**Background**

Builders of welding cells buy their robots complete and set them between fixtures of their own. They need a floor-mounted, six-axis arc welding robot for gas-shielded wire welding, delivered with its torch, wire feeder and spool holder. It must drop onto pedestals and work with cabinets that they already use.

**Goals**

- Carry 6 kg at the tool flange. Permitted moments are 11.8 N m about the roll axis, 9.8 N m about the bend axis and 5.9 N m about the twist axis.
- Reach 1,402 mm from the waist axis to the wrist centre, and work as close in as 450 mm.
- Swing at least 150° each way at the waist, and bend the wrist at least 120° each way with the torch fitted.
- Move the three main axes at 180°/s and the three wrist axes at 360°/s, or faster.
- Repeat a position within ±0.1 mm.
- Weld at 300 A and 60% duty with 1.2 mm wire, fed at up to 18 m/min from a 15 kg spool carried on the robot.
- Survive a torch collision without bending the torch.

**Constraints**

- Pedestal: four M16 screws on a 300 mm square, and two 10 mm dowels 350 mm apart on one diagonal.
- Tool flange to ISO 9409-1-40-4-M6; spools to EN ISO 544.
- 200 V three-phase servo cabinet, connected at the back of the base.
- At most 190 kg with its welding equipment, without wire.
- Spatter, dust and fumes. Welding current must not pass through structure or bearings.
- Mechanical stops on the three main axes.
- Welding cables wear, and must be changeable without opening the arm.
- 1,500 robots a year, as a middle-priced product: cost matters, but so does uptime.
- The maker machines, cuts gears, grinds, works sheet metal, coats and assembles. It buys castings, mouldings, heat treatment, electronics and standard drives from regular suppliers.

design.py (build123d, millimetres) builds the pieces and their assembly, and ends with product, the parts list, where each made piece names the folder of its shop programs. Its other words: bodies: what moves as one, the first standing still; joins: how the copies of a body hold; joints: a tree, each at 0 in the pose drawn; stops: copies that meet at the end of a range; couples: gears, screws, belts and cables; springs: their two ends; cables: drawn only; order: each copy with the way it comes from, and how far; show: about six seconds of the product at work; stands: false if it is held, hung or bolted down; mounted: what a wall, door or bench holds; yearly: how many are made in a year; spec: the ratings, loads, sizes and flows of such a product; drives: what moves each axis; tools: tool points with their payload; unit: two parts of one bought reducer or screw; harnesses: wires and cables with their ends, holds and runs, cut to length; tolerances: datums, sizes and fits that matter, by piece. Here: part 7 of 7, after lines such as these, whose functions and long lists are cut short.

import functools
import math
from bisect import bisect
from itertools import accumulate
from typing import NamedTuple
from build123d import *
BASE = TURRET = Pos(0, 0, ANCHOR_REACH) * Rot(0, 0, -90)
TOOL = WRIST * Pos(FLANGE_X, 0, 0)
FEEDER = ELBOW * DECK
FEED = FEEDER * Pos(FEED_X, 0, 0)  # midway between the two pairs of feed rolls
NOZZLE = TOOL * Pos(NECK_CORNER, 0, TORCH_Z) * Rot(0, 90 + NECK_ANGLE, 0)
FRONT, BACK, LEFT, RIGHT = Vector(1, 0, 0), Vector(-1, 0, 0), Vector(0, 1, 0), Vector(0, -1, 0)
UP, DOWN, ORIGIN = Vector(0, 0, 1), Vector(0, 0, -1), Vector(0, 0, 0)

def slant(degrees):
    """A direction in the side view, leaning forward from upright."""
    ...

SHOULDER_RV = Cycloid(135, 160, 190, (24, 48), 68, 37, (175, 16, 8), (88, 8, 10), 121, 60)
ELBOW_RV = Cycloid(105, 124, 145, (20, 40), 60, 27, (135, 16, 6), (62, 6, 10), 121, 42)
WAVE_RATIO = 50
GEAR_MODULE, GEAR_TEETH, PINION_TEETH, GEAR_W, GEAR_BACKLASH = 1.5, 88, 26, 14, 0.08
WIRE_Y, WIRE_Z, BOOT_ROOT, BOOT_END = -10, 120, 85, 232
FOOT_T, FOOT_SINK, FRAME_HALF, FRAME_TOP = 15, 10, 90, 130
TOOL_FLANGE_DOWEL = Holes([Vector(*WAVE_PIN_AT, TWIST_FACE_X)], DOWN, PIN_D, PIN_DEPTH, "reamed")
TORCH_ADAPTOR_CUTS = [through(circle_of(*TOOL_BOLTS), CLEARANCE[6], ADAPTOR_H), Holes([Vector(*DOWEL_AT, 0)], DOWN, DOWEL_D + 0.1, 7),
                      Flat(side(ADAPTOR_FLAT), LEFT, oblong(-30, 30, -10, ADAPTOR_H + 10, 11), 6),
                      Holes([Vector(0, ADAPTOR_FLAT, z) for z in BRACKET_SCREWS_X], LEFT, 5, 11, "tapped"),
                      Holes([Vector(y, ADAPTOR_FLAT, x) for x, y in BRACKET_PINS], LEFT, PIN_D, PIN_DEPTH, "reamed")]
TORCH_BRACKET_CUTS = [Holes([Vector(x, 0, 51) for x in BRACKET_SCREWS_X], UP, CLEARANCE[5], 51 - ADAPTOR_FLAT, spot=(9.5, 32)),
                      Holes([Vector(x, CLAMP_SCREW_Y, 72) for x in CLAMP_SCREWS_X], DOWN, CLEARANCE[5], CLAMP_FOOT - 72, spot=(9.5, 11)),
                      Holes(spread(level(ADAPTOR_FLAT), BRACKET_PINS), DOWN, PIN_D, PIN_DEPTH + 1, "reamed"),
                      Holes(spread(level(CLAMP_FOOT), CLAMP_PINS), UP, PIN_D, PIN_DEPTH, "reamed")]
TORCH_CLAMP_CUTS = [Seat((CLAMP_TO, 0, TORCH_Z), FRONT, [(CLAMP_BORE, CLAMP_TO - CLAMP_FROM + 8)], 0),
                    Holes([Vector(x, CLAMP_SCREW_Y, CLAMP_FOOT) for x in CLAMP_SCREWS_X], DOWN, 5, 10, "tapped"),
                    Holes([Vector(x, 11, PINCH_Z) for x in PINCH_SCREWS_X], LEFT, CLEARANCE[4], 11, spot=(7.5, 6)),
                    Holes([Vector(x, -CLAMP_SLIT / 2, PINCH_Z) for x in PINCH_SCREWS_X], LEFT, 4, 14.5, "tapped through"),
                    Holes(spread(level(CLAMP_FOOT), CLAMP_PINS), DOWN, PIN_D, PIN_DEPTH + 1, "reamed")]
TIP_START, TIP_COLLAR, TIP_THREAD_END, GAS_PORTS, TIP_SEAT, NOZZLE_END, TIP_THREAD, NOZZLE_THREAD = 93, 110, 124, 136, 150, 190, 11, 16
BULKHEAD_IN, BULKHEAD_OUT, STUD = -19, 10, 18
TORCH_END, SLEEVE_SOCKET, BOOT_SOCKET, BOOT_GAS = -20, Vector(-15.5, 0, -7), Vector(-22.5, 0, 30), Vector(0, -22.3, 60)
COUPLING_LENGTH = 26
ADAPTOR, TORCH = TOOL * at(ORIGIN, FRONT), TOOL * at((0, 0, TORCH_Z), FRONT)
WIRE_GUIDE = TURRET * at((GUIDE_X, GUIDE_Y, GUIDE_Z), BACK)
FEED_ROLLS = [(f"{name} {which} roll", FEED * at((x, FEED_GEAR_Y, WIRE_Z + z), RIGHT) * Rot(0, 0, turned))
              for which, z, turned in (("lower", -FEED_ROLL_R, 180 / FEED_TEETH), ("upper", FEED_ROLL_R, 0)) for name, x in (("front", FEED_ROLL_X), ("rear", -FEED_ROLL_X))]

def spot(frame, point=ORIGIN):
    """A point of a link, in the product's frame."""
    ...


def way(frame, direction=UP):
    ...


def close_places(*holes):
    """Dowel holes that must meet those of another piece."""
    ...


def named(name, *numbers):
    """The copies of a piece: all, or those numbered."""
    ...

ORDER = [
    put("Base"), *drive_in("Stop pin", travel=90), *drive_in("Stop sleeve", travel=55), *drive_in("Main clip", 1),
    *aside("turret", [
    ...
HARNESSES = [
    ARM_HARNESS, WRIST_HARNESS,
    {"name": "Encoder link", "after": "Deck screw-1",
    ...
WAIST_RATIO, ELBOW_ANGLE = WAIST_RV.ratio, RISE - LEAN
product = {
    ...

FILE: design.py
    "couples": [
        {"follows": "waist input", "drive": "J1", "ratio": -WAIST_RATIO, "between": ["Waist reducer input-1", "Waist reducer carrier-1"], "unit": True},
        {"follows": "waist rotor", "drive": "waist input", "ratio": -GEAR_TEETH / PINION_TEETH, "between": ["Waist pinion-1", "Centre gear-1"]},
        {"follows": "shoulder rotor", "drive": "J2", "ratio": 1 - SHOULDER_RV.ratio, "between": ["Shoulder reducer input-1", "Shoulder reducer case-1"], "unit": True},
        {"follows": "elbow rotor", "drive": "J3", "ratio": ELBOW_RV.ratio - 1, "between": ["Elbow reducer input-1", "Elbow reducer carrier-1"], "unit": True},
        {"follows": "roll input", "drive": "J4", "ratio": WAVE_RATIO + 1, "between": ["Roll wave generator-1", "Roll reducer output-1"], "unit": True},
        {"follows": "roll rotor", "drive": "roll input", "between": ["Roll motor pulley-1", "Roll input pulley-1"], "belt": "Roll belt-1"},
        {"follows": "bend input", "drive": "J5", "ratio": WAVE_RATIO + 1, "between": ["Bend wave generator-1", "Bend reducer case-1"], "unit": True},
        {"follows": "bend rotor", "drive": "bend input", "between": ["Wrist motor pulley-1", "Wrist pulley-1"], "belt": "Bend belt-1"},
        {"follows": "twist input", "drive": "J6", "ratio": -WAVE_RATIO, "between": ["Wrist wave generator-1", "Wrist reducer output-1"], "unit": True},
        {"follows": "cross shaft", "drive": "twist input", "ratio": -1, "between": ["Mitre gear-1", "Mitre gear-2"]},
        {"follows": "twist rotor", "drive": "cross shaft", "between": ["Wrist motor pulley-2", "Wrist pulley-2"], "belt": "Twist belt-1"},
        *({"follows": FEED_ROLLS[k - 1][0], "drive": "feed", "ratio": -1, "between": [f"Feed gear-{k}", "Feed pinion-1"]} for k in (1, 2)),
        *({"follows": FEED_ROLLS[k + 1][0], "drive": FEED_ROLLS[k - 1][0], "ratio": -1, "between": named("Feed gear", k + 2, k)} for k in (1, 2))],
    # Motor torque x ratio x efficiency (0.8 cycloidal, 0.7 to 0.75 strain wave and belt), no more than the reducer bears.
    # J4: of the 0.89 N m that the belt brings, seals and grease take 0.5; the rest gives 17 N m.
    "drives": [
        {"joint": "J1", "by": ["Waist motor-1", "Waist rotor-1"], "rated": 225, "peak": 750, "speed": 210, "brake": True},
        {"joint": "J2", "by": ["Shoulder motor-1", "Shoulder rotor-1"], "rated": 410, "peak": 1020, "speed": 210, "brake": True},
        {"joint": "J3", "by": ["Elbow motor-1", "Elbow rotor-1"], "rated": 152, "peak": 410, "speed": 210, "brake": True},
        {"joint": "J4", "by": ["Roll motor-1", "Roll rotor-1"], "rated": 15, "peak": 52, "speed": 420, "brake": True},
        {"joint": "J5", "by": ["Wrist motor-1", "Wrist rotor-1"], "rated": 12, "peak": 39, "speed": 420, "brake": True},
        {"joint": "J6", "by": ["Wrist motor-2", "Wrist rotor-2"], "rated": 11, "peak": 38, "speed": 620, "brake": True, "with": "J5"},
        {"joint": "feed", "by": ["Feed motor-1", "Feed shaft-1"], "rated": 2.6, "peak": 8, "speed": 1200}],
    # The torch, about 2 kg, is part of the rated payload, but is counted here on top of it
    "tools": [{"on": "Tool flange-1", "at": spot(TOOL), "payload_kg": 6}],
    "harnesses": HARNESSES,
    # The conduit guides the welding wire from the spool to the feeder, as a Bowden sheath does.
    "cables": [{"d": 11, "finish": "#2f6fd0 plastic", "through": [
        ["turret", spot(WIRE_GUIDE, UP * BULKHEAD_OUT), way(WIRE_GUIDE)],
        *(["turret", spot(TURRET, point), way(TURRET, Vector(along).normalized())] for point, along in (
            ((-535, 70, 260), (0, -9, -5)), ((-435, -185, 178), (6, -8, 1)), ((-298, -352, 392), UP), ((-440, -205, 556), (-7, 7, -2)),
            ((-600, -57, 602), (-6, 4, 7)))),
        ["elbow", spot(FEEDER, (-340, WIRE_Y, 65)), way(FEEDER, slant(55))], ["elbow", spot(FEED, (-FRAME_HALF - COUPLING_LENGTH, WIRE_Y, WIRE_Z)), way(FEEDER, FRONT)]]}],

    "order": ORDER,
    "tolerances": {"Tool flange": close_places(TOOL_FLANGE_DOWEL), "Torch adaptor": close_places(TORCH_ADAPTOR_CUTS[-1]),
                   "Torch bracket": close_places(*TORCH_BRACKET_CUTS[-2:]), "Torch clamp": close_places(TORCH_CLAMP_CUTS[-1])},
    "show": [
        {"move": {"J1": -86, "J2": -66, "J3": 6, "J4": 20, "J5": -42, "J6": -45}, "seconds": 1.4},
        {"move": {"J1": -66, "J2": -72, "J3": 14, "J4": -20, "J5": -44, "J6": 45, "feed": 720}, "seconds": 1.4, "steady": True},
        {"move": {"J1": 0, "J2": -35, "J3": 0, "J4": 0, "J5": -20, "J6": 0}, "seconds": 0.7},
        {"move": {"J1": 66, "J2": -72, "J3": 14, "J4": 20, "J5": -44, "J6": -45}, "seconds": 0.7},
        {"move": {"J1": 86, "J2": -66, "J3": 6, "J4": -20, "J5": -42, "J6": 45, "feed": 1440}, "seconds": 1.4, "steady": True},
        {"move": {"J1": 0, "J2": 0, "J3": 0, "J4": 0, "J5": 0, "J6": 0}, "seconds": 1.4}],
    "stands": False,
    "mounted": ["Base-1", *named("Anchor screw")],  # on the cell's pedestal
    "spec": {
        "grams": 144000 + 13000,  # the bare arm, and an estimate for torch, feeder and spool stand
        "volts": 200, "watts": 2700,
        "flows": [{"of": "argon", "bar": 0.2, "in": spot(TORCH, (2.5, 0, TORCH_END + 3)), "out": spot(NOZZLE, (5.5, 0, NOZZLE_END - 3))}],
        "mates": [["Tool flange-1", "PCD 40"], ["Base-1", "holes 300"]],
        "loads": [{"joint": "J4", "newton_metres": 11.8}, {"joint": "J5", "newton_metres": 9.8}, {"joint": "J6", "newton_metres": 5.9}]},
}
